**Kick-off: small six-axis industrial arm**

Builders of machining cells want a small handling arm to fit into their own machines. It loads and unloads parts beside a spindle. We plan 5,000 a year.

**Work**
- Reach 717 mm from the vertical turning axis to the wrist centre, and come in to 250 mm in front of that axis.
- Carry 7 kg, gripper included, with its centre up to 80 mm from the tool face and 80 mm off the flange axis.
- Turn at least 300° on the base. The three main axes reach 240°/s, the three wrist axes 400°/s.
- Return to a point within ±0.05 mm.
- Hold the load if power fails. Restart without a homing run after a year switched off.

**Fit**
- Floor mounting on a steel bed: four M10 on a 172 mm square, two 6 mm pins at (70, −88) and (−70, 88) mm from its centre.
- Foot and connectors, without plugs, stay on a pad 230 mm wide and 310 mm long.
- Tool face to ISO 9409-1-31.5-4-M5.
- The last 200 mm before the wrist centre must pass a 160 mm square opening in a machine door.
- Two people lift it in: 35 kg at most.

**Supply and surroundings**
- The builder's cabinet holds the amplifiers and gives 200 V and 1,200 W.
- The gripper needs one switched air line at 5 bar and eight signal wires, ending just before the wrist. Up to there no lead or hose may hang outside, where doors and chips catch it.
- Coolant and chips all day: IP67.

**Our shop**
We are a precision machining and assembly shop. Our boring heads stop at 100 mm diameter, and assembly is by hand.

---

**1. What the load asks of each axis**

The worst load centre lies 80 mm off the flange axis and 80 mm ahead of the tool face. With the tool face 80 mm from the wrist centre, its lever there is √(160² + 80²) = 179 mm. The weight is 7 × 9.81 = 68.7 N. Link masses are estimates.

| Axis | Holding moment, arm level | Rated | Peak | Top speed |
|---|---|---|---|---|
| J1 | none on a level floor | 71.5 N m | 297 N m | 284°/s |
| J2 | 58 payload + 49 links = 107 N m | 137 | 333 | 270°/s |
| J3 | 35 + 13 = 48 N m | 52 | 107 | 270°/s |
| J4 | 12.3 N m + wrist | 17.3 | 44 | 450°/s |
| J5 | 12.3 N m + wrist | 17.8 | 43 | 450°/s |
| J6 | 68.7 × 0.08 = 5.5 N m | 7 | 23 | 720°/s |

Each rating is the lower of reducer and motor, with 70% efficiency. Speeds are at 6,000 rpm.

**2. Splitting the reach**

The shoulder stands 50 mm ahead of J1, the upper arm is 330 mm, and the wrist centre lies 335 mm along and 35 mm above the elbow axis. Stretched, that is 50 + 330 + 337 = 717 mm.

Nearly equal links fold best. The elbow closes to 26°, which brings the wrist centre to 150 mm from the shoulder. Links of 400 and 267 mm would stop at 198 mm.

**3. Motors beside the joints**

A motor in line with each reducer saves a belt. At the shoulder, though, the reducer ends 76 mm from the middle and the 600 W motor is 132 mm long, so the joint would stick out 208 mm. With the motor low in the turret and a belt up to J2, the covers end at 110 mm.

All six axes therefore use a servo motor, a timing belt and a strain wave reducer. Planetary gears would bring backlash at the output, which ±0.05 mm can't spare. At the peaks in the table, J1 pulls hardest on its belt: 3.82 N m / 19.1 mm = 200 N, where 15 mm of belt allows 270 N. Slotted motor plates set the tension.

**4. A wrist that passes the door**

A J6 motor in the wrist nose would push the tool face out by its 80 mm length. The payload alone would then load J4 with 68.7 × 0.253 = 17.4 N m, over its rating. So both wrist motors lie crosswise in the forearm. J6 is driven by a belt to a cross shaft on the J5 axis, then mitre gears. These sit ahead of the 50:1 reducer, which divides their backlash by 50. The controller cancels the coupling between J5 and J6.

The forearm is 122 mm wide. With the angled tool plug on top it is 117 mm high.

**5. Bearings that don't fight**

J1 to J4 and J6 have a cross roller bearing in the reducer. J1's allows 580 N m of tilt; the estimated demand is 430 N m, still to be tested.

J2 and J3 sit in forks, with the reducer in one cheek and a thin ball bearing on a hollow trunnion in the other. If both sides located the link, machining errors would load them against each other. The ball bearing's outer ring therefore slides, with 0.03 mm of play and 0.5 mm of end gap.

J5 uses a bare gear set to stay slim. There a 6809 bearing, clamped by three washers, locates the wrist, and a 6710 floats.

**6. Leads through the joints**

Leads run through the hollow J1 and J4 reducers and the J2 and J3 trunnions. Ten leads in two rows measure about 23 × 9 mm and pass the 31 mm bore of the J1 sleeve. Each of these joints has its own slack, held at both ends:

- J1: 170° over 485 mm, 351°/m
- J2: 115° over 325 mm, 354°/m
- J3: 137.5° over 450 mm, 306°/m
- J4: 190° over 550 mm, 345°/m

This needs torsion cable rated 360°/m. Latching connectors in base and upper arm divide the harness into three looms, so one can be changed alone. A valve, an air outlet and an eight-pole socket sit in the forearm.

**7. Keeping coolant out and position in**

Joint seals have two opposed lips. Covers carry 1.5 mm closed-cell foam, squeezed to 1 mm against metal stops, so screw torque can't crush it. The valve exhausts into the links, which breathe out through a check valve at the rear.

Every motor has a brake and an absolute encoder. Four C cells behind a lid feed the counters at 0.3 mA. With about 7 Ah that lasts 23,000 hours.

A pin stops J1 at about ±171.5° and is meant to bend in a hard overrun, sparing the castings; whether its boss bears that load has to be worked out. Urethane pads end J2 and J3.

**8. Making it**

- **Links:** A356, gravity die cast with sand cores, 4 mm walls. Pressure die casting would destroy the cores, and the hollows are wider than their mouths. Gear, bearing and trunnion seats of 112 to 142 mm exceed our boring heads, so they are milled with stock and honed, facing pairs in one holding.
- **Covers:** A380, pressure die cast, 2.5 mm walls. They are open shells that leave a steel die.
- **Rear plate, lid, bottom plate, harness plate:** 5052 sheet, laser cut.
- **Turret floor, trunnions, shaft housings:** turned 6061.
- **Input shafts:** C45, with a hardened, ground seal track.
- **Tool flange:** C45, because grippers are changed on its threads.
- **Bought:** motors, reducers, belts, pulleys, bearings, seals, connectors, valve and cells.

**9. Assembly and service**

1. Press seals and dowels into the painted castings. Build gears and motors aside.
2. Screw the J1 reducer under the base's deck, add the turret floor, then lower and screw on the turret.
3. Fit the J1 and J2 motors. Lower in the upper arm, add the J2 gear, then the trunnion. Swing the joint before tightening the trunnion's screws.
4. Repeat for the elbow. Join the forearm through J4, and tension its belt from behind.
5. Fit the wrist, its motors and belts.
6. Lay and clamp the looms. Fit boards, connectors and covers, then set the zeros at the drilled marks.

Belts, boards, valve and motors come out through covers or plates. The cells have their own lid.

**10. Check against the brief**

| Target | Verdict |
|---|---|
| Reach 717 mm | Met: 717 mm |
| In to 250 mm | Met: 197 mm, upper arm upright |
| 7 kg at 80/80 mm | Not shown yet: J3 is tightest, holding 48 of its rated 52 N m with estimated link masses. The parts it carries must be weighed and its torque over a working cycle worked out; if that is too much, J3 needs a stronger reducer |
| 300° turn | Met: 340° |
| 240 and 400°/s | Met by each axis alone in short moves: lowest 270 and 450°/s. Lifting the full load stretched out at that speed asks 720 W of J2's 600 W motor and 323 W of J3's 200 W, so not continuously |
| ±0.05 mm | To be tested |
| Hold without power | Met: J2 brake 2.4 × 133 = 320 N m against 107; J3 106 against 48, J4 38 and J5 26 against 12.3 plus the wrist, J6 16 against 5.5 |
| A year switched off | To be tested; estimate 2.6 years |
| Bed and tool interfaces | Met: 11 mm holes on a 172 mm square, 6 mm H7 holes at both pins; four M5 on 31.5 mm, 20 mm recess, 5 mm pin hole |
| Pad 230 × 310 mm | Met: 200 × 272 mm |
| 160 mm opening | Met: 122 × 117 mm. If J4 rolls, the angled plug and its lead sweep a 140 mm circle, which leaves 10 mm all round; a straight plug would sweep 177 mm and not pass. The air hose, bent to a 15 mm radius, stays within 50 + 15 + 2 = 67 mm of the J4 axis |
| 35 kg | Met: 27 kg design mass; the pieces add up to an estimated 30.4 kg, so the first arm is weighed |
| 200 V, 1,200 W | To be tested; J2 and J3 lifting at full speed would take (107 + 48) × 4.71 / 0.7 = 1,043 W at the motor shafts. With 85% assumed for motors and amplifiers that is 1,227 W, and motor ratings total 1,550 W. The controller must therefore be set to cap the total draw at 1,200 W, which slows such lifts. At 240°/s they take 155 × 4.19 / 0.7 / 0.85 = 1,091 W, so the test must show that the cap leaves them that speed |
| Air at 5 bar, eight wires | Met: valve rated 7 bar, socket with eight poles |
| No leads outside before the wrist | Missed: socket and air outlet sit 183 and 162 mm behind the wrist centre, and the gripper's lead and hose run outside from there. Before release both must move forward over the gap between the two wrist motors, some 110 mm behind the wrist centre, where lead and hose can dip into their bends; room for their bends inside, and any loss of J5's upward swing, have to be worked out |
| IP67 | To be tested |
| 5,000 a year, assembled by hand | Open: machining and assembly hours for each arm must be set against the shop's capacity |

Trade-offs, of which the first two stay open:

- The harness works within 2% of its twist rating at J2, and stays a wear part. A life test must bear this out, or J2 needs more slack.
- The J3 brake is rated 0.8 N m. That puts 0.8 × 133 = 106 N m on a reducer with a 107 N m repeated peak, and is still twice the 48 N m to hold; a brake of 1.3 N m would put 173 N m on it. The brake may grip harder than rated, and J3 runs on further in a stop than with the stronger one. Emergency stops there must stay rare, and need a test that measures both. Before release, the torque at the brake's hardest grip must be worked out against the reducer's momentary limit, also for J2, with 320 N m on a 333 N m peak.
- The controller ends J2 at 138° over the connector box, with J1 beyond ±130°. It ends J3 at 60° while the tool plug faces the upper arm, with J4 beyond ±120°.

One change due before release isn't in the model yet: it still has the socket and air outlet in their rear positions.

design.py (build123d, millimetres) builds the pieces and their assembly, and ends with product, the parts list, where each made piece names the folder of its shop programs. Its other words: bodies: what moves as one, the first standing still; joins: how the copies of a body hold; joints: a tree, each at 0 in the pose drawn; couples: gears, screws, belts and cables; cables: drawn only; order: each copy with the way it comes from, and how far; show: about six seconds of the product at work; stands: false if it is held, hung or bolted down; mounted: what a wall, door or bench holds; part_of: the larger machine; carries: the load of its use; yearly: how many are made in a year; spec: the ratings, loads, sizes and flows of such a product; drives: what moves each axis; tools: tool points with their payload; unit: two parts of one bought reducer or screw. Part 1 of 5:

FILE: design.py
"""Small six-axis industrial arm: 717 mm reach, 7 kg payload, all drives and cables inside."""

import math
from bisect import bisect
from collections import defaultdict, namedtuple
from functools import cache
from itertools import accumulate

from build123d import *


# ---------------------------------------------------------------- axes
SHOULDER_X, SHOULDER_Z = 50, 330  # J2, from J1 and the underside of the foot
ARM_LENGTH = 330  # J2 to J3
ELBOW_OFFSET = 35  # J3 to the J4 line
FOREARM_LENGTH = 335  # to the wrist centre
FLANGE_X = 80  # wrist centre to the tool face
POSE = {"J1": -5, "J2": -7.5, "J3": 14, "J4": 0, "J5": 57, "J6": 0}  # from upper arm upright and forearm level; J2, J3, J5 count forward and down
TRAVEL = {"J1": (-170, 170), "J2": (-89, 141), "J3": (-205, 70), "J4": (-190, 190), "J5": (-125, 125), "J6": (-360, 360)}

X, Y, Z = Vector(1, 0, 0), Vector(0, 1, 0), Vector(0, 0, 1)
DRIVE, IDLE = 1, -1  # the sign of y on the belt side and on the harness side

# ---------------------------------------------------------------- shop sizes
WALL, COVER_WALL = 4, 2.5
DRAFT = math.tan(math.radians(1.2))
STOCK = 1.5  # on cast faces that are machined
GASKET, GASKET_GAP = 1.5, 1  # closed-cell foam as cut, and as the metal stop round each screw leaves it
SQUEEZE, SHIM = GASKET - GASKET_GAP, {3: 6, 4: 8}  # a gasket lies on its cover, and is drawn so far into its land; the stops under sheet covers are shim rings, DIN 988
LEAD_IN = 0.5
FIT, PRESS = 0.04, 0.02  # what comes off a pilot that slides into its bore; how tight a bearing or key sits
SLIDE, FLOAT, CENTRING = 0.03, 0.5, 0.2  # a floating bearing's play in its seat, and its gap to the seat's floor; the play of a trunnion's pilot, within which its bearing centres it
GRINDING, RELIEF = 0.15, (1, 0.2)  # the stock on a face that is ground or honed; width and depth of the wheel's run-out at a shoulder
MARK = (2, 1.2)  # a drilled witness dot. Two face each other across each joint at its zero, and tell the encoder's right turn after a battery, belt or motor change
PITCH = {2.5: 0.45, 3: 0.5, 4: 0.7, 5: 0.8, 6: 1, 8: 1, 12: 1}  # M8 and M12 are the fine threads of fittings
CLEAR = {2.5: 2.9, 3: 3.4, 4: 4.5, 5: 5.5, 6: 6.6, 10: 11}
HEAD = {2.5: 4.5, 3: 5.5, 4: 7, 5: 8.5, 6: 10, 10: 16}  # ISO 4762
WASHER = {3: (3.2, 7, 0.5), 4: (4.3, 9, 0.8), 5: (5.3, 10, 1), 6: (6.4, 12, 1.6), 10: (10.5, 20, 2)}  # ISO 7089

# ---------------------------------------------------------------- bought units
# Strain wave reducers: the ring stands on its seat, the hub reaches the other way. Bolts are (circle, count, thread); grams are those of ring, hub and wave generator.
# Ratings are rated and peak N m, of the high-torque series at J3, J4 and J6. J1 to J4 have catalogue diameters and bolt circles; their lengths, and the whole
# housings of J5 and J6, are made to order round standard gears. Teeth, rollers, the cams of the hollow units and the units' own seals aren't drawn
# The cross roller bearing of J1 carries the whole arm: it allows 580 N m of tilt, and J2's peak asks 430.
Reducer = namedtuple("Reducer", "size ratio rating ring_d ring_t ring_bolts hub_d hub_reach hub_bolts room_d grams")
REDUCER = {
    "J1": Reducer(32, 80, (118, 304), 142, 10, (132, 12, 5), 112, 28, (100, 16, 5), 52, (950, 1680, 420)),
    "J2": Reducer(32, 100, (137, 333), 142, 10, (132, 12, 5), 112, 32, (100, 8, 5), 82, (860, 1170, 440)),
    "J3": Reducer(20, 100, (52, 107), 90, 9, (84, 16, 3), 70, 20, (62, 16, 3), 52, (280, 270, 150)),
    "J4": Reducer(17, 50, (21, 44), 80, 8, (74, 8, 3), 62, 18.5, (54, 16, 3), 29, (260, 330, 150)),
    "J5": Reducer(17, 80, (22, 43), 62, 6.5, (57, 10, 2.5), 44, 22, (35, 5, 4), 45, (120, 85, 65)),
    "J6": Reducer(14, 50, (7, 23), 54, 3, (48, 6, 2.5), 33, 10, (27.5, 8, 3), 36.6, (145, 55, 50)),
}
J3_RING_TURN = 4
Hollow = namedtuple("Hollow", "bore d shoulder end set_screw drag")  # the input shaft of a hollow unit; shoulder and end count from the seat; drag: N m of its seals
HOLLOW = {"J1": Hollow(36, 45, 13, 37, 4, 0.74), "J4": Hollow(19, 25, -30, -46, 3, 0.27)}
END_SPIGOT, FLAT, SET_SCREW_ANGLES, HOLLOW_HUB = 3, 0.5, (0, 90), 7  # the spigot on the J4 ring; the flats and the hub of a hollow pulley
CUP, CUP_WALL = {"J5": 43.6, "J6": 36}, 0.5  # the flexsplines of sizes 17 and 14
J5_BARREL, J5_DISC = (50, 19.5), (20, 9)  # the J5 ring reaches into the wrist as the journal of its bearing; bore and thickness of the cup's output disc
J6_RING, J6_SPIGOT, J6_FACE, J6_HOLE = (43, 17), (52, 9), 17.5, 2.7  # the bright ring of the J6 unit; its circular spline, in the nose; its output face; its screw holes
DOWEL, FLANGE_DOWEL, DOWEL_DEPTH = (4, 10), (3, 8), 5
SLOTTED_HUBS, DOWEL_SLOT = ("J2", "J5"), 5  # these hubs take their dowels in radial slots of this length: the pilot alone centres them
# Servo motors with catalogue flanges and plain mounting holes; their short brakes, encoders and shafts are made to order, as robot makers have them.
# brake: N m; lengths: of stator, brake and encoder; shoulder: from the flange to the pulley
Motor = namedtuple("Motor", "watts brake square lengths encoder_d pilot bolt_circle thread shoulder shaft grams")
MOTOR = {
    "J1": Motor(400, 1.3, 80, (44, 14, 24), 40, 70, 90, 5, 4.5, "wide", 1800),
    "J2": Motor(600, 2.4, 60, (88, 22, 22), 44, 50, 70, 4, 10, "wide", 2200),
    "J3": Motor(200, 0.8, 60, (50, 16, 34), 44, 50, 70, 4, 10, "main", 1300),
    "J4": Motor(150, 0.48, 40, (55, 12, 18), 38, 30, 46, 3, 10.5, "wrist", 650),
    "Wrist": Motor(100, 0.32, 40, (40, 13, 27), 38, 30, 46, 3, 10.5, "wrist", 550),
}
RATED_RPM, TOP_RPM, OVERLOAD, EFFICIENCY = 3000, 6000, 3, 0.7  # of every motor; of belt and reducer together
MOTOR_FLANGE, MOTOR_PILOT, MOTOR_SOCKET, SOCKET_INSET = 5, 2.5, (7, 12, 10), 7  # a socket's height, width and length; its middle, from the brake
Shaft = namedtuple("Shaft", "bearing d end key keyseat thread cap_d cap_t plate_t seal")  # end: what is keyed on; key: DIN 6885 width and length; keyseat: depth in shaft and hub
SHAFT = {"main": Shaft("6903", 14, 11.5, (5, 10), (3, 2.3), 4, 20, 3, 5, "Main shaft"), "wrist": Shaft("6800", 8, 8, (2, 6), (1.2, 1), 3, 12, 2.2, 3, "Wrist shaft")}
SHAFT["wide"] = SHAFT["main"]._replace(end=17.5, key=(5, 16))  # J2: 37 MPa on the key at the motor's peak
SPAN = {"J2": 18, "J3": 18, "J5": 14, "J6": 25.5, "Cross": 27}  # over the two bearings of each input shaft, which have a lip seal between them
COLLAR, END_GAP, COVER_T = 1, 0.3, {"J2": 2, "J3": 5, "J5": 2}
GREASE_PLUG, SMALL_PLUG, GREASE_WALL = (4, 6), (3, 3), 8  # each reducer's cover has an inlet and a vent, and that of a large one is so thick round them
COVER_PLUG = {"J2": GREASE_PLUG, "J3": SMALL_PLUG, "J5": SMALL_PLUG}  # they come out past the pulley's flange
O_RING, O_GROOVE = {"J2": 100, "J3": 62, "J5": 48, "J6": 39, "J2 trunnion": 109, "J3 trunnion": 67, "Tool flange": 18}, (2.1, 1.15)  # bores, on a 1.5 cord
BEARING = {"6800": (10, 19, 5), "6903": (17, 30, 7), "6809": (45, 58, 7), "6710": (50, 62, 6), "6713": (65, 80, 7), "6820": (100, 125, 13)}
BEARING_GRAMS = {"6800": 5, "6903": 18, "6809": 40, "6710": 35, "6713": 75, "6820": 310}
BEARING_CLEARANCE = {"6809": " C3"}  # both its rings are pressed, so it has the wider clearance
RETAINER, RETAINER_END = {"6809": (44, 0.8), "6713": (63.6, 1), "6820": (98, 1.2)}, 3  # spiral rings behind the idle bearings: bore and thickness; the journal's end, past the bearing
SEAL = {"J1": (180, 190, 7), "J2": (112, 122, 6), "J3": (70, 78, 5), "J4": (80, 85, 4), "J5": (48, 56, 4), "Wrist": (50, 62, 4), "Main shaft": (17, 25, 3), "Wrist shaft": (10, 17, 3)}
SEAL_LEDGE = 1.5  # of an idle cheek, on which its seal stops
Htd = namedtuple("Htd", "line tooth depth tip back")  # pitch line over the tips; width of a belt's tooth; a groove's depth and tip radius; back of the belt
HTD, PULLEY_HUB, PULLEY_FLANGE = {5: Htd(0.57, 3, 2.1, 0.48, 1.7), 3: Htd(0.38, 1.7, 1.25, 0.3, 1.2)}, 0.5, 1
GT = {"J4": Htd(0.38, 1.7, 1.15, 0.25, 1.25)}  # this belt and its pulleys have the stronger 3GT tooth, on the pitch line of 3M
Belt = namedtuple("Belt", "pitch teeth width motor_teeth input_teeth")  # the others are HTD; at their peaks J1 pulls 200 N and J2 190, where 15 mm allow 270, and J3 80, where 9 mm allow 160
BELT = {
    "J1": Belt(5, 59, 15, 24, 38), "J2": Belt(5, 75, 15, 24, 32), "J3": Belt(5, 84, 9, 18, 24),
    "J4": Belt(3, 65, 6, 25, 40), "J5": Belt(3, 125, 6, 34, 34), "J6": Belt(3, 92, 6, 34, 34),
}
# Yellow urethane pads end the overrun of J2 and J3. Each lies on a cast boss: (x, z) of its face, and the way that it looks, in degrees from upright toward +x.
BUMPER, BUMPER_BOSS = (18, 50, 5), 6
BUMPERS = {"turret": [(-30, 249.5, -3), (71, 226, 42)], "upper arm": [(-57, 212, -26), (23, 228, 72)]}


def centres(belt):
    """The distance between the two pulleys of a belt."""
    free = belt.pitch * (belt.teeth - (belt.motor_teeth + belt.input_teeth) / 2)
    step = belt.pitch * (belt.input_teeth - belt.motor_teeth) / math.pi
    return round((free + math.sqrt(free**2 - 2 * step**2)) / 4, 2)


# ---------------------------------------------------------------- base
BED = 13  # the foot bolts go so deep into the cell's steel bed, which lies between the floor and the foot and isn't drawn
FOOT, FOOT_T, FOOT_CORNER, FOOT_BOLTS = 200, 18, 13, 172
FOOT_RELIEF, FOOT_PAD, FOOT_BLEND = 5, 50, 6  # the foot stands on its four corners
BARREL_R, BASE_TOP, SEAM = 99, 173, 1
BOX_X, BOX_HALF, BOX_BOTTOM, BOX_TOP, BOX_CHAMFER = -149, 68, 10, 156, 19
FOOT_DOWELS, FOOT_DOWEL_D = [(70, -88), (-70, 88)], 6  # H7, for pins in the bed
MARK_PAD = (16, 1)  # width and height of the strip up the barrel and of the pad on the turret, which carry the J1 marks
# J1 ends at a soft steel pin under a urethane cap. An overrun at full speed bends the pin, which is then changed, and spares the castings.
STOP_R, STOP_PIN, STOP_CAP, STOP_TOP, STOP_BOSS = 108.5, (12, 40), (16, 20), 177, 20
STOP_LUG, STOP_HALF = [(96, 176, 3), (114, 173, 3), (114, 180, 3), (90, 194, 3)], 8  # on the turret
DECK_SEAT, DECK_GRIP, DECK_TOP, BASE_MOUTH_R = 134, 8, 143, 90
J1_POST_Z, J1_POST_D, J1_POSTS = 103, 14, [(-62, -52), (-62, 52)]
POST_Z, POST_D, TIE_POSTS, EARTH_POST = 112, 9.5, [(79, -12), (79, 12)], (-22, 77)  # they hang from the deck too; the tie plate's are in its own frame
TIE_AT, TIE_PLATE_T, TIE_Z, TIE_LEG, TIE = Rot(0, 0, -90), 2, 45, (56.6, 23.4, 37), (1, 3.6)  # the leg's x, neck and lower end; a cable tie's section
INLINE, INLINE_NOSE, NOTCH = (11, 8.5, 15), 5, (5, 2)  # section and length of each half of an in-line connector; width and depth of a tie's notch
Stack = namedtuple("Stack", "x z leads")  # the connectors on a wing of the tie plate: where their halves meet, and their leads from the lowest up
STACK = {"power": Stack(41, 80, ("J6 power", "J5 power", "J4 power", "J3 power", "J2 power")), "signal": Stack(-34, 84, ("tool", "valve"))}
J1_MOTOR_X = -centres(BELT["J1"])
REAR_SCREWS = [(s * y, z) for s in (-1, 1) for y, z in ((62, 16.5), (62, 76), (62, 133), (25, 150))]  # y and z
BOTTOM_BOLTS, BOTTOM_FLATS, PLATE_T = (195, 8, 4), 97, 3
POWER_SOCKET, SIGNAL_SOCKET, AIR_INLET, EXHAUST, EARTH_SCREW = (45, 107), (-45, 107), (-45, 134.5), (45, 134.5), (31, 142)  # y and z on the rear plate
Socket = namedtuple("Socket", "at shell contacts d length flange bolts")  # MIL-DTL-26482, on a rubber gasket; length: of the shell, ahead of the flange
SOCKET = {"Power": Socket(POWER_SOCKET, 22, "14 contacts of 13 A and 27 of 7.5 A", 34.9, 14.5, 39.7, (44.9, 4, 3)),
          "Signal": Socket(SIGNAL_SOCKET, 18, "32 contacts of 7.5 A", 28.6, 11.5, 33.3, (38.1, 4, 3))}
SOCKET_REACH, SOCKET_GAP, SOCKET_T = 15, 0.8, 2  # a locked plug's ring stays 2.2 from the flange, so the screws have button heads, 1.65 high
BAYONET = (2, 1, 2.5)  # diameter and height of a shell's three pins, and their distance from its end
CELL_D, CELL_LENGTH, CELL_Z, CELL_WINDOW = 26.2, 50, 50.5, (107, 52)  # four C cells
CASE_SCREWS, LID_SCREWS, LID, LID_T = [(0, -31), (0, 31)], [(i * 42, j * 31) for i in (-1, 1) for j in (-1, 1)], (115, 71), 2
BATTERY_BOARD, BATTERY_BOARD_Z, BATTERY_BOARD_HOLES = (52, 56), 115, [(i * 22, j * 24) for i in (-1, 1) for j in (-1, 1)]  # inside the rear plate
BATTERY_PLUGS = {"feed": (0, -22), "trunk": (-6, -8), "battery": (17, -8), "J1": (-12, 6), "J2": (-6, 20)}  # on that board
BOARD_T, STANDOFF = 1.6, (4.2, 8)

# ---------------------------------------------------------------- turret. Side views are chains of circles (x, z, radius); a negative radius is a hollow.
TURRET_BOTTOM, TURRET_FOOT_TOP = BASE_TOP + SEAM, 195
CHEEK_GAP, CHEEK_LAND, SHOULDER_HALF = 52, 86, 110  # half widths
SHOULDER_BEVEL, SHOULDER_RIM = 21, 95
# Each cheek at its cover and at its root. That on the belt side reaches lower, so that the J2 motor comes out through it
CHEEK = {IDLE: [(SHOULDER_X, SHOULDER_Z, 79), (-232, 348, -200), (-38, 229, 26), (6, 316, 120), (56, 240, 36), (168, 236, -70)],
         DRIVE: [(SHOULDER_X, SHOULDER_Z, 83), (-232, 348, -196), (-38, 229, 26), (-2, 205.5, 26), (48, 205.5, 26), (56, 240, 36), (168, 236, -67)]}
CHEEK_ROOT = {IDLE: [(SHOULDER_X, SHOULDER_Z, 80), (-229, 358, -196), (-47, 226, 27), (6, 314, 120), (56, 239, 37.5), (170, 234, -70)],
              DRIVE: [(SHOULDER_X, SHOULDER_Z, 84), (-229, 358, -192), (-47, 226, 27), (-2, 205.5, 27), (48, 205.5, 27), (56, 239, 37.5), (170, 234, -68)]}
CHEEK_CHAMFER, LAND_RUNOUT = 4, 0.8  # the inner edge clears the arm's flare; the cutter runs so far past the land
HUMP = [(-62, 228, 15), (-100, 170, 10), (-100, 120, 10), (104, 120, 10), (95, 176, 10), (32.5, 236, 15), (13, 236, 15), (-13, 258, -15)]  # over the J2 motor
SHOULDER_SCREWS = {IDLE: [(115, 366), (-24.5, 327), (-52.5, 242), (-52, 215), (71, 215), (87, 240)],
                   DRIVE: [(126.5, 343), (50, 407.5), (-27.5, 335), (-54, 242), (-19, 193), (65, 193.5), (88.5, 240)]}
FLOOR_BOLT_R, FLOOR_BOLT_ANGLES, FLOOR_DOWEL_ANGLE = 83, (0, 38, 125, 180, 235, 322), 208
J2_SEAT, J2_WEB_IN, J2_WEB, J2_MOTOR_Z = 66, 63, 68, 215.5
J2_MOTOR_X = round(SHOULDER_X - math.sqrt(centres(BELT["J2"]) ** 2 - (SHOULDER_Z - J2_MOTOR_Z) ** 2), 2)
J2_EARS, J2_EAR_SEAT = [(-39, 19), (39, 4)], 26  # of the motor plate, from the motor's axis
WEB_HOLES = [(-34, 233), (-45, 227), (-32, 222), (-42, 216), (-23, 212)]  # they vent the belt's room into the turret
SLOT_TRAVEL = 4  # for belt tension, along the line of each belt
TURRET_CLAMP_R, TURRET_CLAMP_ANGLE, TURRET_CLAMP_Y = 73, 250, -75  # from J2
FLOOR_PILOT, FLOOR_BOTTOM, FLOOR_Z, TURRET_MOUTH = 150, 160, 168, 172
Sleeve = namedtuple("Sleeve", "bore d length wall collar tongue")  # wall: what it is pressed into; collar: an oblong that the reducer traps in that wall
SLEEVE, COLLAR_T = {"J1": Sleeve(31, 35, 72, 6, (60, 41), 0), "J4": Sleeve(16, 18.4, 69, 6.5, (36, 24), 13)}, 2  # they line the hollow shafts
COLLAR_ROOT, GATE_FLAT = 0.8, 1  # the radius on both sides of a collar; one end is cut back, so that the gate's vestige clears the pocket

# ---------------------------------------------------------------- upper arm, from J2
ARM = [(0, ARM_LENGTH, 52), (520, 125, 602), (0, 0, 69), (490, 175, -450)]
ARM_HALF, FORK_GAP, FORK_LAND, FORK_HALF = 50, 50, 76, 93  # half widths
ARM_STEP, ARM_EDGE = (113, 155), 10
FORK_ROOT = [(-110, 179), (-6, 231), (12, 231), (41, 128)]  # clears the elbow
FORK_SCOOP = [(112, 110), (140, 185), (140, 260)]  # in that root: diameter and x about the forearm at the lower end of J3, which it clears however it is rolled
ARM_SCREWS = {
    IDLE: [(-45.2, 338.5), (45.4, 322.5), (-61.5, 254), (39, 254), (-74.5, 157), (35, 157)],
    DRIVE: [(-54, 295), (42.5, 292), (-67.5, 225), (36.5, 225), (-74.5, 157), (35, 157)],
}
J3_SEAT, J3_WEB, J3_MOTOR_X = 60, 64, -20
J3_MOTOR_Z = round(ARM_LENGTH - math.sqrt(centres(BELT["J3"]) ** 2 - J3_MOTOR_X**2), 2)
J3_EARS = [(-39, 8), (39, 20)]
ARM_CLAMP, ARM_BOARD, ARM_SHELF_Y = (3, 180), (14, 236), -61  # their middles, and the posts under the board and the harness plate
ARM_TIE, ARM_STACK, ARM_PLATE_SCREWS = (-55, 158), (-48, 198), [(-29, 218), (29, 180)]  # on that plate: the tie that ends J2's span, and four in-line connectors
CLAMP_HOLES, CLAMP_ROOM, CLAMP_T, CLAMP_WIDE = 36, (25.5, 10.6), 1, 10  # the saddle that squeezes two rows of five leads
WRAP = (1, 19)  # the rubber tape between saddle and leads
ENCODER_BOARD, ENCODER_BOARD_HOLES = (38, 40), [(-12, 0), (12, 0)]
ENCODER_PLUGS = {"trunk": (-8, -16.5), "J3": (11, -16.5), "J4": (-12, 16.5), "J6": (0, 16.5), "J5": (12, 16.5)}  # on that board

# ---------------------------------------------------------------- elbow and forearm, from the J4 line above J3. Rows are (x, below, above, half width, fullness below, above).
ELBOW_FRONT, ELBOW_HALF, ELBOW_BARREL_R = 88, 47, 49
ELBOW = [(-75, 77, 44, 45, 4, 2.3), (-20, 77, 44, 45, 4, 2.3), (20, 77, 44, 45, 4, 2.3), (45, 76, 44.5, 45, 3.6, 2.2),
         (62, 68, 45, 45.5, 2.8, 2.1), (76, 52, 45.5, 46, 2.1, 2), (84, 47, 46, 46, 2, 2), (96, 46, 46, 46, 2, 2)]
CAP_X, CAP_TILT, CAP_DEPTH = -37, 11, 17  # where the cap's joint crosses the J4 line
CAP_SCREWS = [(-27.5, 29.5), (27.5, 29.5), (-34, -60), (34, -60)]  # y and height in the joint
J4_WALL, J4_MOTOR_X = 55.5, 31  # rear face of the wall that carries the J4 reducer; the motor's flange
J4_EARS, J4_POST_D, J4_PASSAGE = [(i * 24.5, j * 10) for i in (-1, 1) for j in (-1, 1)], 8, 44  # the motor's posts, from its axis; the hole that the hollow pulley goes through
CLIP_AT, CLIP, CLIP_REACH = (13.5, -26, 4), (13.6, 1.7, 9), 12.5  # the middle of the elbow's P-clip; its bore, wall and width; from there to its screw
FOREARM_REAR, FOREARM_REAR_D = ELBOW_FRONT + SEAM, 91  # its rear face, and the diameter at which that face's edge is broken
FOREARM = [(x, h, h, w, n, n) for x, h, w, n in (
    (80, 46, 46, 2), (92, 46, 46, 2), (112, 44.5, 47, 2.3), (135, 44, 52, 3), (160, 45, 58, 3.6), (195, 47.5, 61, 3.8),
    (237, 48, 61, 3.8), (287, 46.5, 61, 3.8), (FOREARM_LENGTH, 43.5, 61, 3.8))]
WRIST_GAP, FOREARM_LAND, FOREARM_COVER_X = 30, 42.5, 135  # the first two are half widths
WRIST_ROOT = [(259, 54), (289, 13), (289, -13), (259, -54)]  # clears the wrist's nose
FOREARM_SCREWS = [(x, s * z) for x, z in ((148, 32), (233, 39), (324, 35.5)) for s in (-1, 1)] + [(371.5, 0)]
J5_SEAT, LEDGE_Y, WRIST_EARS = 38, 36, [(0, -27), (0, 27)]
KEEPER, KEEPER_R, KEEPER_ANGLES = (3.2, 9, 0.8), 32, (50, 180, 310)  # large washers over the outer ring of the idle bearing, which locates the wrist
KEEPER_RELIEF = (9.5, 0.2)  # a spot face under each washer, so that its screw draws it onto the ring and clamps that in its seat
J5_MOTOR_X, J6_MOTOR_X = FOREARM_LENGTH - centres(BELT["J5"]), FOREARM_LENGTH - centres(BELT["J6"])
VALVE_X, PLUG_X, OUTLET_X, PORT_Z = 167, 152, 173, 43
LEDGE_POCKET, FOREARM_MOUTH = ((157, 272), 33.5), 37  # machined for the motor plates; half height of the opening in each cover land

# ---------------------------------------------------------------- wrist, from its centre
WRIST_R, WRIST_HALF, NOSE_R, NOSE_X = 38, 28.5, 28, 53
CROSS_Y, CROSS_SEAT = -46.5, -38  # the cross shaft's outer bearing; its screws' heads
TOOL_D, TOOL_RECESS, TOOL_BOLTS, TOOL_PIN = 40, (20, 4), (31.5, 4, 5), 5  # ISO 9409-1-31.5-4-M5
TOOL_SPIGOT = (16, 2)  # into the J6 unit
MITRE_TEETH, MITRE_MODULE, MITRE_BACK, MITRE_ROOM, MITRE_SHIM = 24, 1, 18, 26.5, 0.5  # the shims are chosen to set the backlash

# ---------------------------------------------------------------- harness
CABLE_D, CABLE_PITCH, BEND, LOOSE_BEND = 4.5, 4.7, 3.15, 8  # the radius of a fixed bend, and the widest in a loose span, count in diameters


# ================================================================ shapes that several pieces use
def outline(circles, inset=0, y=0):
    """A side view that runs anticlockwise round circles (x, z, radius) and along the tangents between them."""
    rounds = [(Vector(x, y, z), r - inset) for x, z, r in circles]
    pairs = list(zip(rounds, rounds[1:] + rounds[:1]))
    normals = [math.atan2((b - a).Z, (b - a).X) - math.acos((p - q) / (b - a).length) for (a, p), (b, q) in pairs]
    edges = []
    for k, ((a, p), (b, q)) in enumerate(pairs):
        sweep = (normals[k] - normals[k - 1]) % math.tau - math.tau * (p < 0)
        ways = [Vector(math.cos(t), 0, math.sin(t)) for t in (normals[k - 1], normals[k - 1] + sweep / 2, normals[k])]
        edges += [Edge.make_three_point_arc(*(a + way * p for way in ways)), Edge.make_line(a + ways[2] * p, b + ways[2] * q)]
    return Wire(edges)


def prism(circles, *levels):
    """A side view drawn along y through levels (y, inset)."""
    return Solid.make_loft([outline(circles, inset, y) for y, inset in levels], ruled=True)


def drafted(circles, half, inset=0):
    """A side view drawn to both sides of the parting, with draft."""
    return prism(circles, (-half, inset + half * DRAFT), (0, inset), (half, inset + half * DRAFT))


def slab(points, way, radius=0):
    """A polygon, with its corners rounded, drawn along way."""
    face = Face(Wire.make_polygon(points))
    return Solid.extrude(face.fillet_2d(radius, face.vertices()) if radius else face, way)


def block(x, y, z):
    """A box between two values of x, y and z."""
    return Solid.make_box(*(abs(b - a) for a, b in (x, y, z)), Plane(origin=(min(x), min(y), min(z))))


def rod(at, way, d, length):
    return Solid.make_cylinder(d / 2, length, Plane(origin=at, z_dir=way))


def spun(profile, at=(0, 0, 0), way=Z):
    """A closed profile of (diameter, height) revolved about way."""
    points = [p for p, q in zip(profile, profile[-1:] + profile) if p != q]
    face = Face(Wire.make_polygon([(d / 2, 0, z) for d, z in points]))
    return Plane(origin=at, z_dir=way) * Solid.revolve(face, 360, Axis.Z)


def facing(at, way, x=X):
    return Location(Plane(origin=at, x_dir=x, z_dir=way))


def boss(x, z, d, y0, y1):
    return rod((x, min(y0, y1), z), Y, d, abs(y1 - y0))


def section(x, below, above, half, full_below, full_above, steep=1):
    """The outline across a link at x. Both halves lean in from the parting at y = 0."""
    fine = []
    for k in range(401):
        s, c = math.sin(k * math.pi / 400) * (0 < k < 400), math.cos(k * math.pi / 400)
        high, full = (above, full_above) if c > 0 else (-below, full_below)
        y = half * s ** (2 / full)
        fine.append(Vector(x, y, (high - math.copysign(min(DRAFT * steep * y, 0.5 * abs(high)), high)) * abs(c) ** (2 / full)))
    run = [0, *accumulate((b - a).length for a, b in zip(fine, fine[1:]))]
    spots = [(bisect(run, s := run[-1] * k / 14) - 1, s) for k in range(1, 14)]
    points = [fine[0], *(fine[i] + (fine[i + 1] - fine[i]) * ((s - run[i]) / (run[i + 1] - run[i])) for i, s in spots), fine[-1]]
    ways = [Vector(0, s, -min(DRAFT * steep, 0.3)).normalized() * (run[-1] / 14) for s in (1, -1)]
    edge = Edge.make_spline(points, ways, parameters=list(range(15)), scale=False)
    return Wire([edge, edge.mirror(Plane.XZ)])


def even(rows, count):
    """Rows at even steps, on curves that pass through the given ones and never overshoot them."""
    steps = [math.hypot(b[0] - a[0], max(abs(v - u) for u, v in zip(a[1:4], b[1:4]))) for a, b in zip(rows, rows[1:])]
    rates = [[(v - u) / h for u, v in zip(a, b)] for a, b, h in zip(rows, rows[1:], steps)]
    slopes = [rates[0], *([2 * p * q / (p + q) if p * q > 0 else 0 for p, q in zip(a, b)] for a, b in zip(rates, rates[1:])), rates[-1]]
    out = []
    for i in range(count):
        s, k = i * sum(steps) / (count - 1), 0
        while k < len(steps) - 1 and s > steps[k]:
            s, k = s - steps[k], k + 1
        t, h = s / steps[k], steps[k]
        out.append([(1 + 2 * t) * (1 - t) ** 2 * a + t * (1 - t) ** 2 * h * p + t * t * (3 - 2 * t) * b + t * t * (t - 1) * h * q
                    for a, b, p, q in zip(rows[k], rows[k + 1], slopes[k], slopes[k + 1])])
    return out


def flowing(rows, wall=0, round_end=False, count=20):
    """A smooth link along x through rows, or the room inside it. A round end is a barrel about y on the last row."""
    rows = [(x, below - wall, above - wall, half - wall, *full) for x, below, above, half, *full in rows]
    if round_end:
        x, r, _, half, *full = rows[-1]
        for f in (0.99, 0.97, 0.93, 0.87, 0.8, 0.7, 0.6, 0.5, 0.4, 0.3, 0.2, 0.12):
            rows.append((x + r * math.sqrt(1 - f * f), r * f, r * f, half * (1 - 1.3 * (1 - f) ** 4), *full))
    rows = even(rows, count)
    near = [(rows[max(k - 1, 0)], rows[min(k + 1, count - 1)]) for k in range(count)]
    steep = [min(math.hypot(1, (b[1] - a[1]) / (b[0] - a[0])), 4) for a, b in near]
    return Solid.make_loft([section(*row, s) for row, s in zip(rows, steep)])


# ================================================================ machined features: the pieces and their programs read the same lists
Holes = namedtuple("Holes", "points way d depth kind counter", defaults=("drilled", None))  # drilled, flat, reamed, tapped or flat tapped; a counterbore's diameter and depth
Bore = namedtuple("Bore", "at way steps cored", defaults=(0,))  # steps: (diameter, depth), widest first; cored: the hole as cast
Groove = namedtuple("Groove", "d low high")  # round a turned piece: its floor and its flanks


def circle_of(bolts, at=(0, 0, 0), way=Z, start=0.5):
    """The points of a bolt circle (diameter, count, thread) round way; start counts in pitches from +x, or from +y on a circle about x."""
    d, count, _ = bolts
    u, v = (Y, Z) if way.X else (X, Z) if way.Y else (X, Y)
    turns = [math.tau * (k + start) / count for k in range(count)]
    return [Vector(at) + (u * math.cos(t) + v * math.sin(t)) * (d / 2) for t in turns]


def ring_bolts(joint, at=(0, 0, 0), way=Z):
    """The screws in a reducer's ring. Its belt passes between their heads."""
    bolts = REDUCER[joint].ring_bolts
    return circle_of(bolts, at, way, (way.Y - way.Z) * J3_RING_TURN * bolts[1] / 360 if joint == "J3" else 0.5)


def hub_bolts(joint, at=(0, 0, 0), way=Z):
    """The screws in a reducer's hub. Those of J5 leave the first place free for the J6 shaft."""
    bolts = REDUCER[joint].hub_bolts
    return circle_of(bolts, at, way, 0)[1:] if joint == "J5" else circle_of(bolts, at, way)


def hub_dowels(joint, at=(0, 0, 0), way=Z):
    """The dowels that clock a hub, each between two of its screws."""
    places = circle_of(REDUCER[joint].hub_bolts, at, way, 0.5 * (joint == "J5"))
    return [places[k] for k in {"J5": (1, 3), "J6": (4,)}.get(joint, (0,))]


def witness(at, way):
    """A zero mark on the face at a point."""
    return Holes([Vector(at) - way * 0.5], way, *MARK)


def bumper_places(link):
    """The middle of each pad's back, looking out."""
    return [Pos(x, 0, z) * Rot(0, angle, 0) * Pos(0, 0, -BUMPER[2]) for x, z, angle in BUMPERS[link]]


def bumper_bosses(link):
    long, wide = BUMPER[0] / 2 + 1, BUMPER[1] / 2 + 1
    return [place * block((-long, long), (-wide, wide), (-BUMPER_BOSS, 0)) for place in bumper_places(link)]


def on_side(points, y):
    return [Vector(x, y, z) for x, z in points]


def moved(points, x, z):
    return [(x + u, z + v) for u, v in points]


def tap_drill(holes):
    """Diameter and depth of the hole under a thread."""
    return round(holes.d - PITCH[holes.d], 2), holes.depth + (1.6 if "flat" in holes.kind else 3) * PITCH[holes.d]


def lead_ins(bore):
    """The steps of a bore that have room for a chamfer, as (diameter, depth of its mouth)."""
    above = [(math.inf, 0), *bore.steps]
    return [(d, top) for (wide, top), (d, _) in zip(above, bore.steps) if wide - d >= 9]


def cutters(feature):
    """What a list of holes or a stepped bore takes away."""
    if isinstance(feature, Bore):
        profile, top = [(0, 0)], 0
        for d, depth in feature.steps:
            profile += [(d + 2 * LEAD_IN, top), (d, top + LEAD_IN)] if (d, top) in lead_ins(feature) else [(d, top)]
            profile.append((d, top := depth))
        return [spun(profile + [(0, top)], feature.at, feature.way)]
    d, depth = tap_drill(feature) if "tapped" in feature.kind else (feature.d, feature.depth)
    wide, deep = feature.counter or (feature.d, 0)
    profile = [(0, 0), (wide, 0), (wide, deep), (feature.d, deep), (feature.d, feature.depth), (d, feature.depth), (d, depth), (0, depth + 0.18 * d * ("flat" not in feature.kind))]
    return [spun(profile, point, feature.way) for point in feature.points]


def seat_core(bore):
    """The sand in a stepped seat that goes right through its wall. It leaves stock on each step."""
    profile, top = [(0, -STOCK)], -STOCK
    for d, depth in bore.steps[:-1]:
        profile += [(d - 2 * STOCK, top), (d - 2 * STOCK, top := depth - STOCK)]
    end = bore.steps[-1][1] - 1
    return spun([*profile, (bore.cored, top), (bore.cored, end), (0, end)], bore.at, bore.way)


def machine(features):
    """Cuts the features from the part that is being built."""
    for feature in features.values():
        add(cutters(feature), mode=Mode.SUBTRACT)


def threads_of(features):
    """The tapped holes among the features, for the product's list."""
    return [{"male": False, "d": f.d, "pitch": PITCH[f.d], "from": tuple(p), "to": tuple(p + f.way * f.depth)}
            for f in features.values() if isinstance(f, Holes) and "tapped" in f.kind for p in f.points]


def drive_cheek(joint, x, z, land, seat, gap, thread):
    """Seat, seal and screws of a reducer that goes into a cheek from outside. The screws lie outside the seal, so their holes are blind. The J5 seal is in the wrist."""
    gear, (_, seal_d, seal_t) = REDUCER[joint], SEAL[joint]
    through = J5_BARREL[0] + 0.4 if joint == "J5" else gear.hub_d + 2
    steps = ((gear.ring_d, land - seat), *[(seal_d, land - seat + seal_t)] * (joint != "J5"), (through, land - gap + 1))
    return {f"{joint} reducer seat": Bore(Vector(x, land, z), -Y, steps, through - 4),
            f"{joint} reducer screws": Holes(ring_bolts(joint, (x, seat, z), Y), -Y, gear.ring_bolts[2], thread, "flat tapped")}


def idle_cheek(joint, bearing, x, z, gap, floats):
    """Seat and seal of the bearing that faces a reducer, in line with the reducer's seat. A floating one slides in its seat, and stays clear of the floor."""
    (_, d, t), (hub_d, seal_d, seal_t) = BEARING[bearing], SEAL[joint]
    d, t = (d + SLIDE, t + FLOAT) if floats else (d - PRESS, t)
    depth = SEAL_LEDGE + seal_t + t
    return {f"{joint} bearing seat": Bore(Vector(x, -gap - depth, z), Y, ((d, t), (seal_d, t + seal_t), (hub_d + 2, depth + 1)), hub_d - 2)}


# ================================================================ base
FLOOR_BOLTS = [Vector(FLOOR_BOLT_R, 0, 0).rotate(Axis.Z, a) for a in FLOOR_BOLT_ANGLES]
FOOT_HOLES = [Vector(i, j, 0) * (FOOT_BOLTS / 2) for i in (-1, 1) for j in (-1, 1)]
FLOOR_DOWEL = Vector(FLOOR_BOLT_R, 0, 0).rotate(Axis.Z, FLOOR_DOWEL_ANGLE)
FOOT_SEAT, STOP_SEAT = FOOT_T - 3, STOP_TOP + 1 - STOP_CAP[1]
REAR_LAND, REAR_BOSS = 12, 8.5  # the gasket's land round each screw of the rear plate; the boss behind it is slim, so that it freezes with the wall
SMALL_POSTS = [*(tuple((TIE_AT * Pos(*p)).position)[:2] for p in TIE_POSTS), EARTH_POST]
BASE_FEATURES = {
    "J1 reducer seat": Bore(Z * (DECK_SEAT - 3), Z, ((REDUCER["J1"].ring_d, 3), (REDUCER["J1"].hub_d + 2, 13)), REDUCER["J1"].hub_d - 2),
    "motor plate screws": Holes([Vector(x, y, J1_POST_Z) for x, y in J1_POSTS], Z, 6, 14, "tapped"),
    "tie plate and earth screws": Holes([Vector(x, y, POST_Z) for x, y in SMALL_POSTS], Z, 4, 9, "tapped"),
    "bottom plate screws": Holes(circle_of(BOTTOM_BOLTS, Z * FOOT_RELIEF), Z, 4, 8, "tapped"),
    "foot bolts": Holes(FOOT_HOLES, Z, CLEAR[10], FOOT_T + 1),
    "foot dowels": Holes([Vector(p) for p in FOOT_DOWELS], Z, FOOT_DOWEL_D, FOOT_T + 2, "reamed"),
    "J1 seal seat": Bore(Z * BASE_TOP, -Z, ((SEAL["J1"][1], SEAL["J1"][2]),), SEAL["J1"][0]),
    "J1 reducer screws": Holes(ring_bolts("J1", Z * DECK_TOP), -Z, CLEAR[5], DECK_TOP - DECK_SEAT + 1, counter=(HEAD[5] + 1, DECK_TOP - DECK_SEAT - DECK_GRIP)),
    "stop pin": Holes([Vector(-STOP_R, 0, STOP_SEAT)], -Z, STOP_PIN[0], STOP_SEAT - STOP_TOP + STOP_PIN[1], "reamed"),
    "driver holes": Holes([p.rotate(Axis.Z, POSE["J1"]) + Z * DECK_TOP for p in FLOOR_BOLTS], -Z, 12, 8),
    "rear plate screws": Holes([Vector(BOX_X, y, z) for y, z in REAR_SCREWS], X, 4, 10, "tapped"),
    "J1 mark": witness((0, -BARREL_R - MARK_PAD[1], BASE_TOP - 4), Y),
}


def mark_pad(low, high):
    half, y = MARK_PAD[0] / 2, -BARREL_R - MARK_PAD[1]
    return slab([(-half, y, low), (half, y, low), (half + 3, y + 3, low), (-half - 3, y + 3, low)], Z * (high - low))


def box_section(x, inset=0):
    """The corners of the connector box, seen from behind."""
    half, low, top = BOX_HALF - inset, BOX_BOTTOM + inset, BOX_TOP - inset
    corner = BOX_CHAMFER - 0.6 * inset
    side = [(half, low + half * DRAFT), (half, top - corner), (half - corner, top - half * DRAFT)]
    return [(x, y, z) for y, z in [(0, low), *side, (0, top), *((-y, z) for y, z in side[::-1])]]


def box_body(x0, x1, inset=0):
    face = Face(Wire.make_polygon(box_section(x0, inset)))
    return Solid.extrude(face.fillet_2d(6 - 0.7 * inset, [v for v in face.vertices() if abs(v.Y) > 1]), X * (x1 - x0))


@cache
def base_form():
    """The base as cast: its outside, and the sand cores with their prints."""
    half, inner_r, seat_d = FOOT / 2, BARREL_R - WALL, REDUCER["J1"].ring_d + 11
    with BuildPart() as outside:
        with BuildSketch(Plane.XY.offset(-STOCK)) as foot:
            Polygon(*[(s * (half + (half - abs(y)) * DRAFT), s * y) for s in (1, -1) for y in (-half, 0, half)], align=None)
            fillet([v for v in foot.vertices() if abs(v.Y) > 1], FOOT_CORNER)
        extrude(amount=FOOT_T + 10)
        slope = [(-120, y, FOOT_T + (half / 2 - abs(y)) * DRAFT) for y in (-110, 0, 110)]
        add(slab([*slope, (-120, 110, 40), (-120, -110, 40)], X * 240), mode=Mode.SUBTRACT)
        with BuildPart():
            with BuildSketch(Plane.XZ):
                with Locations((BARREL_R - 1, FOOT_T - 2)):
                    Rectangle(FOOT_BLEND + 1, FOOT_BLEND + 2, align=(Align.MIN, Align.MIN))
                with Locations((BARREL_R + FOOT_BLEND - 0.1, FOOT_T + FOOT_BLEND - 1.5)):
                    Circle(FOOT_BLEND, mode=Mode.SUBTRACT)
            revolve(axis=Axis.Z)
            extrude(foot.sketch, amount=2 * FOOT_T, mode=Mode.INTERSECT)
        with BuildPart() as barrel:
            add(rod(Z * 4, Z, 2 * BARREL_R, BASE_TOP + STOCK - 4))
            add(box_body(BOX_X - STOCK, -50))
            on_barrel = [e for e in barrel.edges() if all(abs(math.hypot(p.X, p.Y) - BARREL_R) < 0.01 for p in (e @ 0, e @ 0.5, e @ 1))]
            fillet([e for e in on_barrel if all(p.X < -60 and BOX_BOTTOM - 1 < p.Z < BOX_TOP + 1 for p in (e @ 0, e @ 1))], 3)
        add(rod((-STOP_R, 0, STOP_SEAT), -Z, STOP_BOSS, 4))
        add(mark_pad(FOOT_T - 4, BASE_TOP + STOCK))
    with BuildPart() as lower:
        add(spun([(0, -25), (2 * BASE_MOUTH_R, -25), (2 * BASE_MOUTH_R, 14), (2 * inner_r, 22), (2 * inner_r, DECK_TOP - 9), (2 * inner_r - 6, DECK_TOP - 6),
                  (seat_d, DECK_TOP - 6), (seat_d, DECK_SEAT - 3), (REDUCER["J1"].hub_d - 2, DECK_SEAT - 3), (REDUCER["J1"].hub_d - 2, DECK_TOP),
                  (2 * inner_r - 6, DECK_TOP), (2 * inner_r, DECK_TOP + 3), (2 * inner_r, 158), (2 * inner_r - 5, 163), (2 * inner_r - 5, BASE_TOP + 25), (0, BASE_TOP + 25)]))
        add(box_body(BOX_X - 25, -55, WALL).cut(rod(Z * (DECK_TOP - 9), Z, 2 * BARREL_R, 30)))
        add(rod((-STOP_R, 0, STOP_SEAT), -Z, STOP_BOSS, STOP_SEAT - STOP_TOP + STOP_PIN[1] + 6), mode=Mode.SUBTRACT)
        add([rod((x, y, J1_POST_Z - STOCK), Z, J1_POST_D, DECK_TOP - 3 - J1_POST_Z) for x, y in J1_POSTS], mode=Mode.SUBTRACT)
        add([rod((x, y, POST_Z - STOCK), Z, POST_D, DECK_TOP - 3 - POST_Z) for x, y in SMALL_POSTS], mode=Mode.SUBTRACT)
        rear_boss = [(0, -STOCK), (REAR_LAND, -STOCK), (REAR_LAND, 1.5), (REAR_BOSS, 3.5), (REAR_BOSS, 14.5), (0, 14.5)]
        add([spun(rear_boss, (BOX_X, y, z), X) for y, z in REAR_SCREWS], mode=Mode.SUBTRACT)
    return outside.part, [lower.part]


def make_base():
    outside, cores = base_form()
    with BuildPart() as base:
        add(outside)
        add(cores, mode=Mode.SUBTRACT)
        split(bisect_by=Plane.XY)
        with BuildSketch():
            Rectangle(FOOT + 20, FOOT + 20)
            Rectangle(*[(FOOT - FOOT_PAD) * math.sqrt(2)] * 2, rotation=45, mode=Mode.INTERSECT)
        extrude(amount=FOOT_RELIEF, mode=Mode.SUBTRACT)
        split(bisect_by=Plane.XY.offset(BASE_TOP), keep=Keep.BOTTOM)
        split(bisect_by=Plane.YZ.offset(BOX_X))
        add([rod((x, y, J1_POST_Z), -Z, J1_POST_D + 2, 3) for x, y in J1_POSTS], mode=Mode.SUBTRACT)
        add([rod((x, y, POST_Z), -Z, 13, 3) for x, y in SMALL_POSTS], mode=Mode.SUBTRACT)
        add([rod(p + Z * FOOT_SEAT, Z, 22, 6) for p in FOOT_HOLES], mode=Mode.SUBTRACT)
        machine(BASE_FEATURES)
    return base.part


# ================================================================ turret
J2_SLOTS = moved(J2_EARS, J2_MOTOR_X, J2_MOTOR_Z)
J2_BEARING = idle_cheek("J2", "6820", SHOULDER_X, SHOULDER_Z, CHEEK_GAP, floats=True)
J2_IDLE_FACE, J2_IDLE_FACE_D = J2_BEARING["J2 bearing seat"].at.Y, 135
TURRET_CLAMP = facing((SHOULDER_X, TURRET_CLAMP_Y, SHOULDER_Z), -Y) * Rot(0, 0, TURRET_CLAMP_ANGLE + 90) * Pos(0, -TURRET_CLAMP_R, 0)
CLAMP_FEET, CLAMP_PAD = [Pos(s * CLAMP_HOLES / 2, 0, 0) for s in (-1, 1)], CLAMP_HOLES + 9
TURRET_FEATURES = {
    "floor pilot": Bore(Z * TURRET_BOTTOM, Z, ((FLOOR_PILOT, 2.5),), FLOOR_PILOT - 10),
    "floor screws": Holes([p + Z * TURRET_BOTTOM for p in FLOOR_BOLTS], Z, 6, 13, "tapped"),
    "floor dowel": Holes([FLOOR_DOWEL + Z * TURRET_BOTTOM], Z, DOWEL[0], DOWEL_DEPTH, "reamed"),
    **drive_cheek("J2", SHOULDER_X, SHOULDER_Z, CHEEK_LAND, J2_SEAT, CHEEK_GAP, 11.2),
    "J2 motor plate screws": Holes(on_side(J2_SLOTS, J2_WEB), -Y, 5, 11.5, "tapped"),
    "belt cover screws": Holes(on_side(SHOULDER_SCREWS[DRIVE], CHEEK_LAND), -Y, 4, 8, "tapped"),
    **J2_BEARING,
    "clamp screws": Holes([(TURRET_CLAMP * foot).position for foot in CLAMP_FEET], Y, 3, 8, "tapped"),
    "harness cover screws": Holes(on_side(SHOULDER_SCREWS[IDLE], -CHEEK_LAND), Y, 4, 8, "tapped"),
    "web holes": Holes(on_side(WEB_HOLES, J2_WEB + STOCK + 0.5), -Y, CLEAR[6], 10),
    "J1 mark": witness((0, -BARREL_R - MARK_PAD[1], TURRET_BOTTOM + 4), Y),
    "J2 mark": witness((SHOULDER_X, -CHEEK_GAP - 8, SHOULDER_Z + 80), -Z),
}

@cache
def turret_form():
    """The turret as cast: its outside, and the sand cores with their prints."""
    land, bottom, d, top, half = CHEEK_LAND + STOCK, TURRET_BOTTOM - STOCK, 2 * BARREL_R, TURRET_FOOT_TOP, MOTOR["J2"].square / 2 + 3
    with BuildPart() as outside:
        add(prism(HUMP, *((s * y, (y - CHEEK_GAP - 2) * DRAFT) for s in (-1, 1) for y in (CHEEK_GAP + 2, CHEEK_LAND - 1)[::s])))  # between the cheeks a core forms it
        add(spun([(0, top - 10), (d - 1, top - 10), (d - 14, 260), (0, 260)]), mode=Mode.INTERSECT)
        add(spun([(0, bottom), (d, bottom), (d, top - 4), (d - 8, top - 1), (d - 30, top), (0, top)]))
        add(prism(CHEEK[DRIVE], (land, -LAND_RUNOUT), (land + 20, -LAND_RUNOUT - 20 * DRAFT)), mode=Mode.SUBTRACT)
        for side, root in CHEEK_ROOT.items():
            add(Solid.make_loft([outline(root, CHEEK_CHAMFER, side * CHEEK_GAP), outline(root, 0, side * (CHEEK_GAP + CHEEK_CHAMFER)), outline(CHEEK[side], 0, side * land)], ruled=True))
        add([drafted(STOP_LUG, STOP_HALF), mark_pad(bottom, top - 7), *bumper_bosses("turret")])
    with BuildPart() as room:
        add(prism(HUMP, (-CHEEK_LAND + 5, WALL - 0.3), (J2_WEB_IN, WALL - 0.3)))
        add(spun([(0, top - 15), (d - 9, top - 15), (d - 23, 260), (0, 260)]), mode=Mode.INTERSECT)
        add(spun([(0, bottom - 25), (TURRET_MOUTH, bottom - 25), (TURRET_MOUTH, bottom + 6), (d - 8, bottom + 9), (d - 8, top - 9), (d - 16, top - 5), (0, top - 5)]))
        split(bisect_by=Plane.XZ.offset(5 - CHEEK_LAND))
        add([Rot(0, 0, a) * slab([(FLOOR_PILOT / 2 - STOCK, s * 8, bottom) for s in (1, -1)] + [(d / 2 + 8, s * 8, bottom) for s in (-1, 1)], Z * high, 7)
             for a, high in (*((a, 22) for a in FLOOR_BOLT_ANGLES), (FLOOR_DOWEL_ANGLE, 11))], mode=Mode.SUBTRACT)
        add([boss(x, z, 12, CHEEK_GAP, J2_WEB) for x, z in J2_SLOTS], mode=Mode.SUBTRACT)
        for side, ring_d, ring in ((DRIVE, 159, J2_SEAT + 5), (IDLE, 139, J2_IDLE_FACE - STOCK)):
            with BuildPart(mode=Mode.PRIVATE) as pocket:
                add(prism(CHEEK[side], (side * (CHEEK_GAP + 5), WALL), (side * land, WALL), (side * (land + 15), WALL + 1)))
                if side == DRIVE:  # the web, with the motor's window and a notch for its sockets
                    window = [block((J2_MOTOR_X - half, J2_MOTOR_X + half), (0, land), (bottom, SHOULDER_Z)),
                              block((J2_MOTOR_X - half - MOTOR_SOCKET[0], J2_MOTOR_X), (0, land), (J2_MOTOR_Z - 10, J2_MOTOR_Z + 10))]
                    add(prism(HUMP, (0, -0.3), (J2_WEB + STOCK, -0.3)).cut(*window), mode=Mode.SUBTRACT)
                add(boss(SHOULDER_X, SHOULDER_Z, ring_d, 0, ring), mode=Mode.SUBTRACT)
            add(pocket.part)
            add([boss(x, z, 10, side * (J2_SEAT + 2), side * land) for x, z in SHOULDER_SCREWS[side]], mode=Mode.SUBTRACT)
        add(TURRET_CLAMP * block((-CLAMP_PAD / 2, CLAMP_PAD / 2), (-4.5, 4.5), (-20, STOCK)), mode=Mode.SUBTRACT)
        add([seat_core(TURRET_FEATURES[name]) for name in ("J2 reducer seat", "J2 bearing seat")])
    return outside.part, [room.part]


def make_turret():
    outside, cores = turret_form()
    with BuildPart() as turret:
        add(outside)
        add(cores, mode=Mode.SUBTRACT)
        add(rod(Z * TURRET_BOTTOM, -Z, 2 * BARREL_R + 4, 10), mode=Mode.SUBTRACT)
        add([prism(cheek, (side * CHEEK_LAND, -LAND_RUNOUT), (side * (CHEEK_LAND + 3), -LAND_RUNOUT)) for side, cheek in CHEEK.items()], mode=Mode.SUBTRACT)
        add(boss(SHOULDER_X, SHOULDER_Z, J2_IDLE_FACE_D, J2_IDLE_FACE, -CHEEK_LAND), mode=Mode.SUBTRACT)
        with BuildSketch(Plane(TURRET_CLAMP)):
            SlotCenterToCenter(CLAMP_PAD, 12)
        extrude(amount=STOCK + 1, mode=Mode.SUBTRACT)
        add([boss(x, z, J2_EAR_SEAT, J2_WEB, J2_WEB + STOCK + 1) for x, z in J2_SLOTS], mode=Mode.SUBTRACT)
        machine(TURRET_FEATURES)
    return turret.part


def shoulder_skin(side, inset=0):
    """The shoulder cover's outside, or its hollow."""
    start, rim, top = CHEEK_LAND + GASKET_GAP - 1, SHOULDER_RIM - 0.4 * inset, SHOULDER_HALF - inset
    with BuildPart() as skin:
        add(prism(CHEEK[side], (side * start, inset), (side * rim, inset + 0.3), (side * top, SHOULDER_BEVEL + 0.4 * inset)))
        fillet(skin.edges().filter_by_position(Axis.Y, side * top - 0.01, side * top + 0.01), 7 - inset)
        fillet(skin.edges().filter_by_position(Axis.Y, side * rim - 0.01, side * rim + 0.01), 7 - inset)
        if side == IDLE:  # on the other side the motor's pulley needs the room
            facet = Plane(origin=(60, side * SHOULDER_HALF, 252), z_dir=(0.3, side * 0.9, -0.32))
            split(bisect_by=facet.offset(-inset), keep=Keep.BOTTOM)
    return skin.part


def cover_form(skin, hollow, screws, side, land, seat, thread):
    """A die-cast cover as its outside, its hollow between the screw bosses, the pins that form its screw holes, and the stops that bear on the link."""
    d, hole, joint, way = HEAD[thread] + 0.8, CLEAR[thread], land + GASKET_GAP, Y * side
    pin = [(0, joint), (hole, joint), (hole + 0.4, seat), (d, seat), (d + 1.2, seat + 22), (0, seat + 22)]
    stop = [(hole, land), (hole + 1.8, land), (hole + 2, joint), (hole, joint)]
    lug = [(0, land - 3), (d + 3.4, land - 3), (d + 5.4, seat + 22), (0, seat + 22)]
    with BuildPart() as room:
        add(hollow)
        split(bisect_by=joint_plane(side, land - 0.5))
        for x, z in screws:
            add(spun(lug, (x, 0, z), way), mode=Mode.SUBTRACT)
    return skin, room.part, *([spun(profile, (x, 0, z), way) for x, z in screws] for profile in (pin, stop))


def cover(form, joint):
    """The cover that a form gives beyond the plane of its joint."""
    skin, hollow, pins, stops = form
    with BuildPart() as part:
        add(skin)
        split(bisect_by=joint)
        add(hollow, mode=Mode.SUBTRACT)
        add(pins, mode=Mode.SUBTRACT)
        add(stops)
    return part.part


def joint_plane(side, land):
    return Plane(origin=Y * side * (land + GASKET_GAP), x_dir=X, z_dir=Y * side)


SHOULDER_SEAT, ARM_SEAT, FOREARM_SEAT, CAP_SEAT = 91.8, 86.8, 47.3, 6.8  # under the cover screws' heads


def seat_notch(seat, thread, reach=8):
    """Opens a screw's seat to the cover's rim, along the seat's x, where a counterbore would leave a feather edge."""
    with BuildPart(mode=Mode.PRIVATE) as notch:
        for high, wide in ((0, HEAD[thread] + 1), (22, HEAD[thread] + 2.2)):
            with BuildSketch(seat.offset(high)):
                SlotCenterPoint((reach / 2, 0), (reach, 0), wide)
        loft()
    return notch.part


@cache
def shoulder_cover_form(side):
    """The seat of the foremost screw is open to the rim."""
    skin, hollow, pins, stops = cover_form(shoulder_skin(side), shoulder_skin(side, COVER_WALL), SHOULDER_SCREWS[side], side, CHEEK_LAND, SHOULDER_SEAT, 4)
    x, z = SHOULDER_SCREWS[side][0]
    seat = Plane(origin=(x, side * SHOULDER_SEAT, z), x_dir=(x - SHOULDER_X, 0, z - SHOULDER_Z), z_dir=Y * side)
    return skin, hollow, [*pins, seat_notch(seat, 4)], stops


def make_shoulder_belt_cover():
    return cover(shoulder_cover_form(DRIVE), joint_plane(DRIVE, CHEEK_LAND))


def make_shoulder_harness_cover():
    return cover(shoulder_cover_form(IDLE), joint_plane(IDLE, CHEEK_LAND))


# ================================================================ upper arm
J2_HUB_Y, J3_HUB_Y, J5_HUB_Y = J2_SEAT - REDUCER["J2"].hub_reach, J3_SEAT - REDUCER["J3"].hub_reach, J5_SEAT - REDUCER["J5"].hub_reach
J2_HUB_WALL, J3_HUB_WALL = 8, 6.5
J3_SLOTS = moved(J3_EARS, J3_MOTOR_X, J3_MOTOR_Z)
J3_BEARING = idle_cheek("J3", "6713", 0, ARM_LENGTH, FORK_GAP, floats=True)
J3_IDLE_FACE = J3_BEARING["J3 bearing seat"].at.Y
TRUNNION_PILOT = 5
TRUNNION = {"J2": (TRUNNION_PILOT - ARM_HALF, 76, (88, 8, 4)), "J3": (TRUNNION_PILOT - ELBOW_HALF, 42, (52, 8, 3))}  # its seat, its bore and its screws
J3_IDLE_FACE_D = 82.8  # it leaves the gasket a land inside the cover's screws
ARM_POSTS = ARM_PLATE_SCREWS + moved(ENCODER_BOARD_HOLES, *ARM_BOARD)
J3_POCKET = ((-68, 28), (163, 208))  # machined for the motor plate


def hub_side(joint, z, half, hub_y, wall, access_d):
    """What a link has for the reducer's hub on one side and for the trunnion on the other. A driver reaches the hub's screws through holes under the trunnion,
    inside its O-ring."""
    gear, (seat, bore, bolts) = REDUCER[joint], TRUNNION[joint]
    return {f"{joint} hub seat": Bore(Vector(0, half, z), -Y, ((gear.hub_d + 1, half - hub_y - 3), (gear.hub_d, half - hub_y))),
            f"{joint} hub screws": Holes(hub_bolts(joint, (0, hub_y, z), Y), -Y, CLEAR[gear.hub_bolts[2]], wall + 2),
            f"{joint} hub dowel": Holes(hub_dowels(joint, (0, hub_y, z), Y), -Y, DOWEL[0], DOWEL_DEPTH, "reamed"),
            f"{joint} trunnion seat": Bore(Vector(0, -half, z), Y, ((gear.hub_d, half + seat),), bore),
            f"{joint} driver holes": Holes(hub_bolts(joint, (0, seat, z), Y), Y, access_d, hub_y - wall - seat, "flat"),
            f"{joint} trunnion screws": Holes(circle_of(bolts, (0, seat, z), Y, 0), Y, bolts[2], 10, "tapped")}


ARM_FEATURES = {
    **drive_cheek("J3", 0, ARM_LENGTH, FORK_LAND, J3_SEAT, FORK_GAP, 7),
    **hub_side("J2", 0, ARM_HALF, J2_HUB_Y, J2_HUB_WALL, 9.5),
    "J3 motor plate screws": Holes(on_side(J3_SLOTS, J3_WEB), -Y, 4, 10, "tapped"),
    "belt cover screws": Holes(on_side(ARM_SCREWS[DRIVE], FORK_LAND), -Y, 3, 10.5, "tapped"),
    **J3_BEARING,
    "plate and board screws": Holes(on_side(ARM_POSTS, ARM_SHELF_Y), Y, 3, 6, "tapped"),
    "harness cover screws": Holes(on_side(ARM_SCREWS[IDLE], -FORK_LAND), Y, 3, 10.5, "tapped"),
    "J2 mark": witness((0, -ARM_HALF, 86), Y),
    "J3 mark": witness((0, -FORK_GAP - 4, ARM_LENGTH + 51), -Z),
}


@cache
def arm_skin(inset=0):
    """The upper arm with both covers, or the room inside: a bowed side view, cut to a front view that steps out to the fork."""
    low, high = ARM_STEP
    steps = [(ARM_HALF, -90), (ARM_HALF, low + 0.4 * inset), (FORK_HALF, high + 0.4 * inset), (FORK_HALF, 400)]
    front = Face(Wire.make_polygon([(-120, 0, -90), *((-120, inset - y, z) for y, z in steps), (-120, 0, 400)]))
    for (_, z), radius in zip(steps[1:3], (24 + inset, 22 - inset)):
        front = front.fillet_2d(radius, [v for v in front.vertices() if abs(v.Z - z) < 0.01])
    with BuildPart() as skin:
        add(prism(ARM, (-100, inset + 100 * DRAFT), (0, inset)))
        add(Solid.extrude(front, X * 240), mode=Mode.INTERSECT)
        sides = [f for f in skin.faces() if f.normal_at().Y < -0.3]
        fillet([e for f in sides for e in f.edges() if sum(e in g.edges() for g in sides) == 1], ARM_EDGE - inset)
        mirror(about=Plane.XZ)
    return skin.part
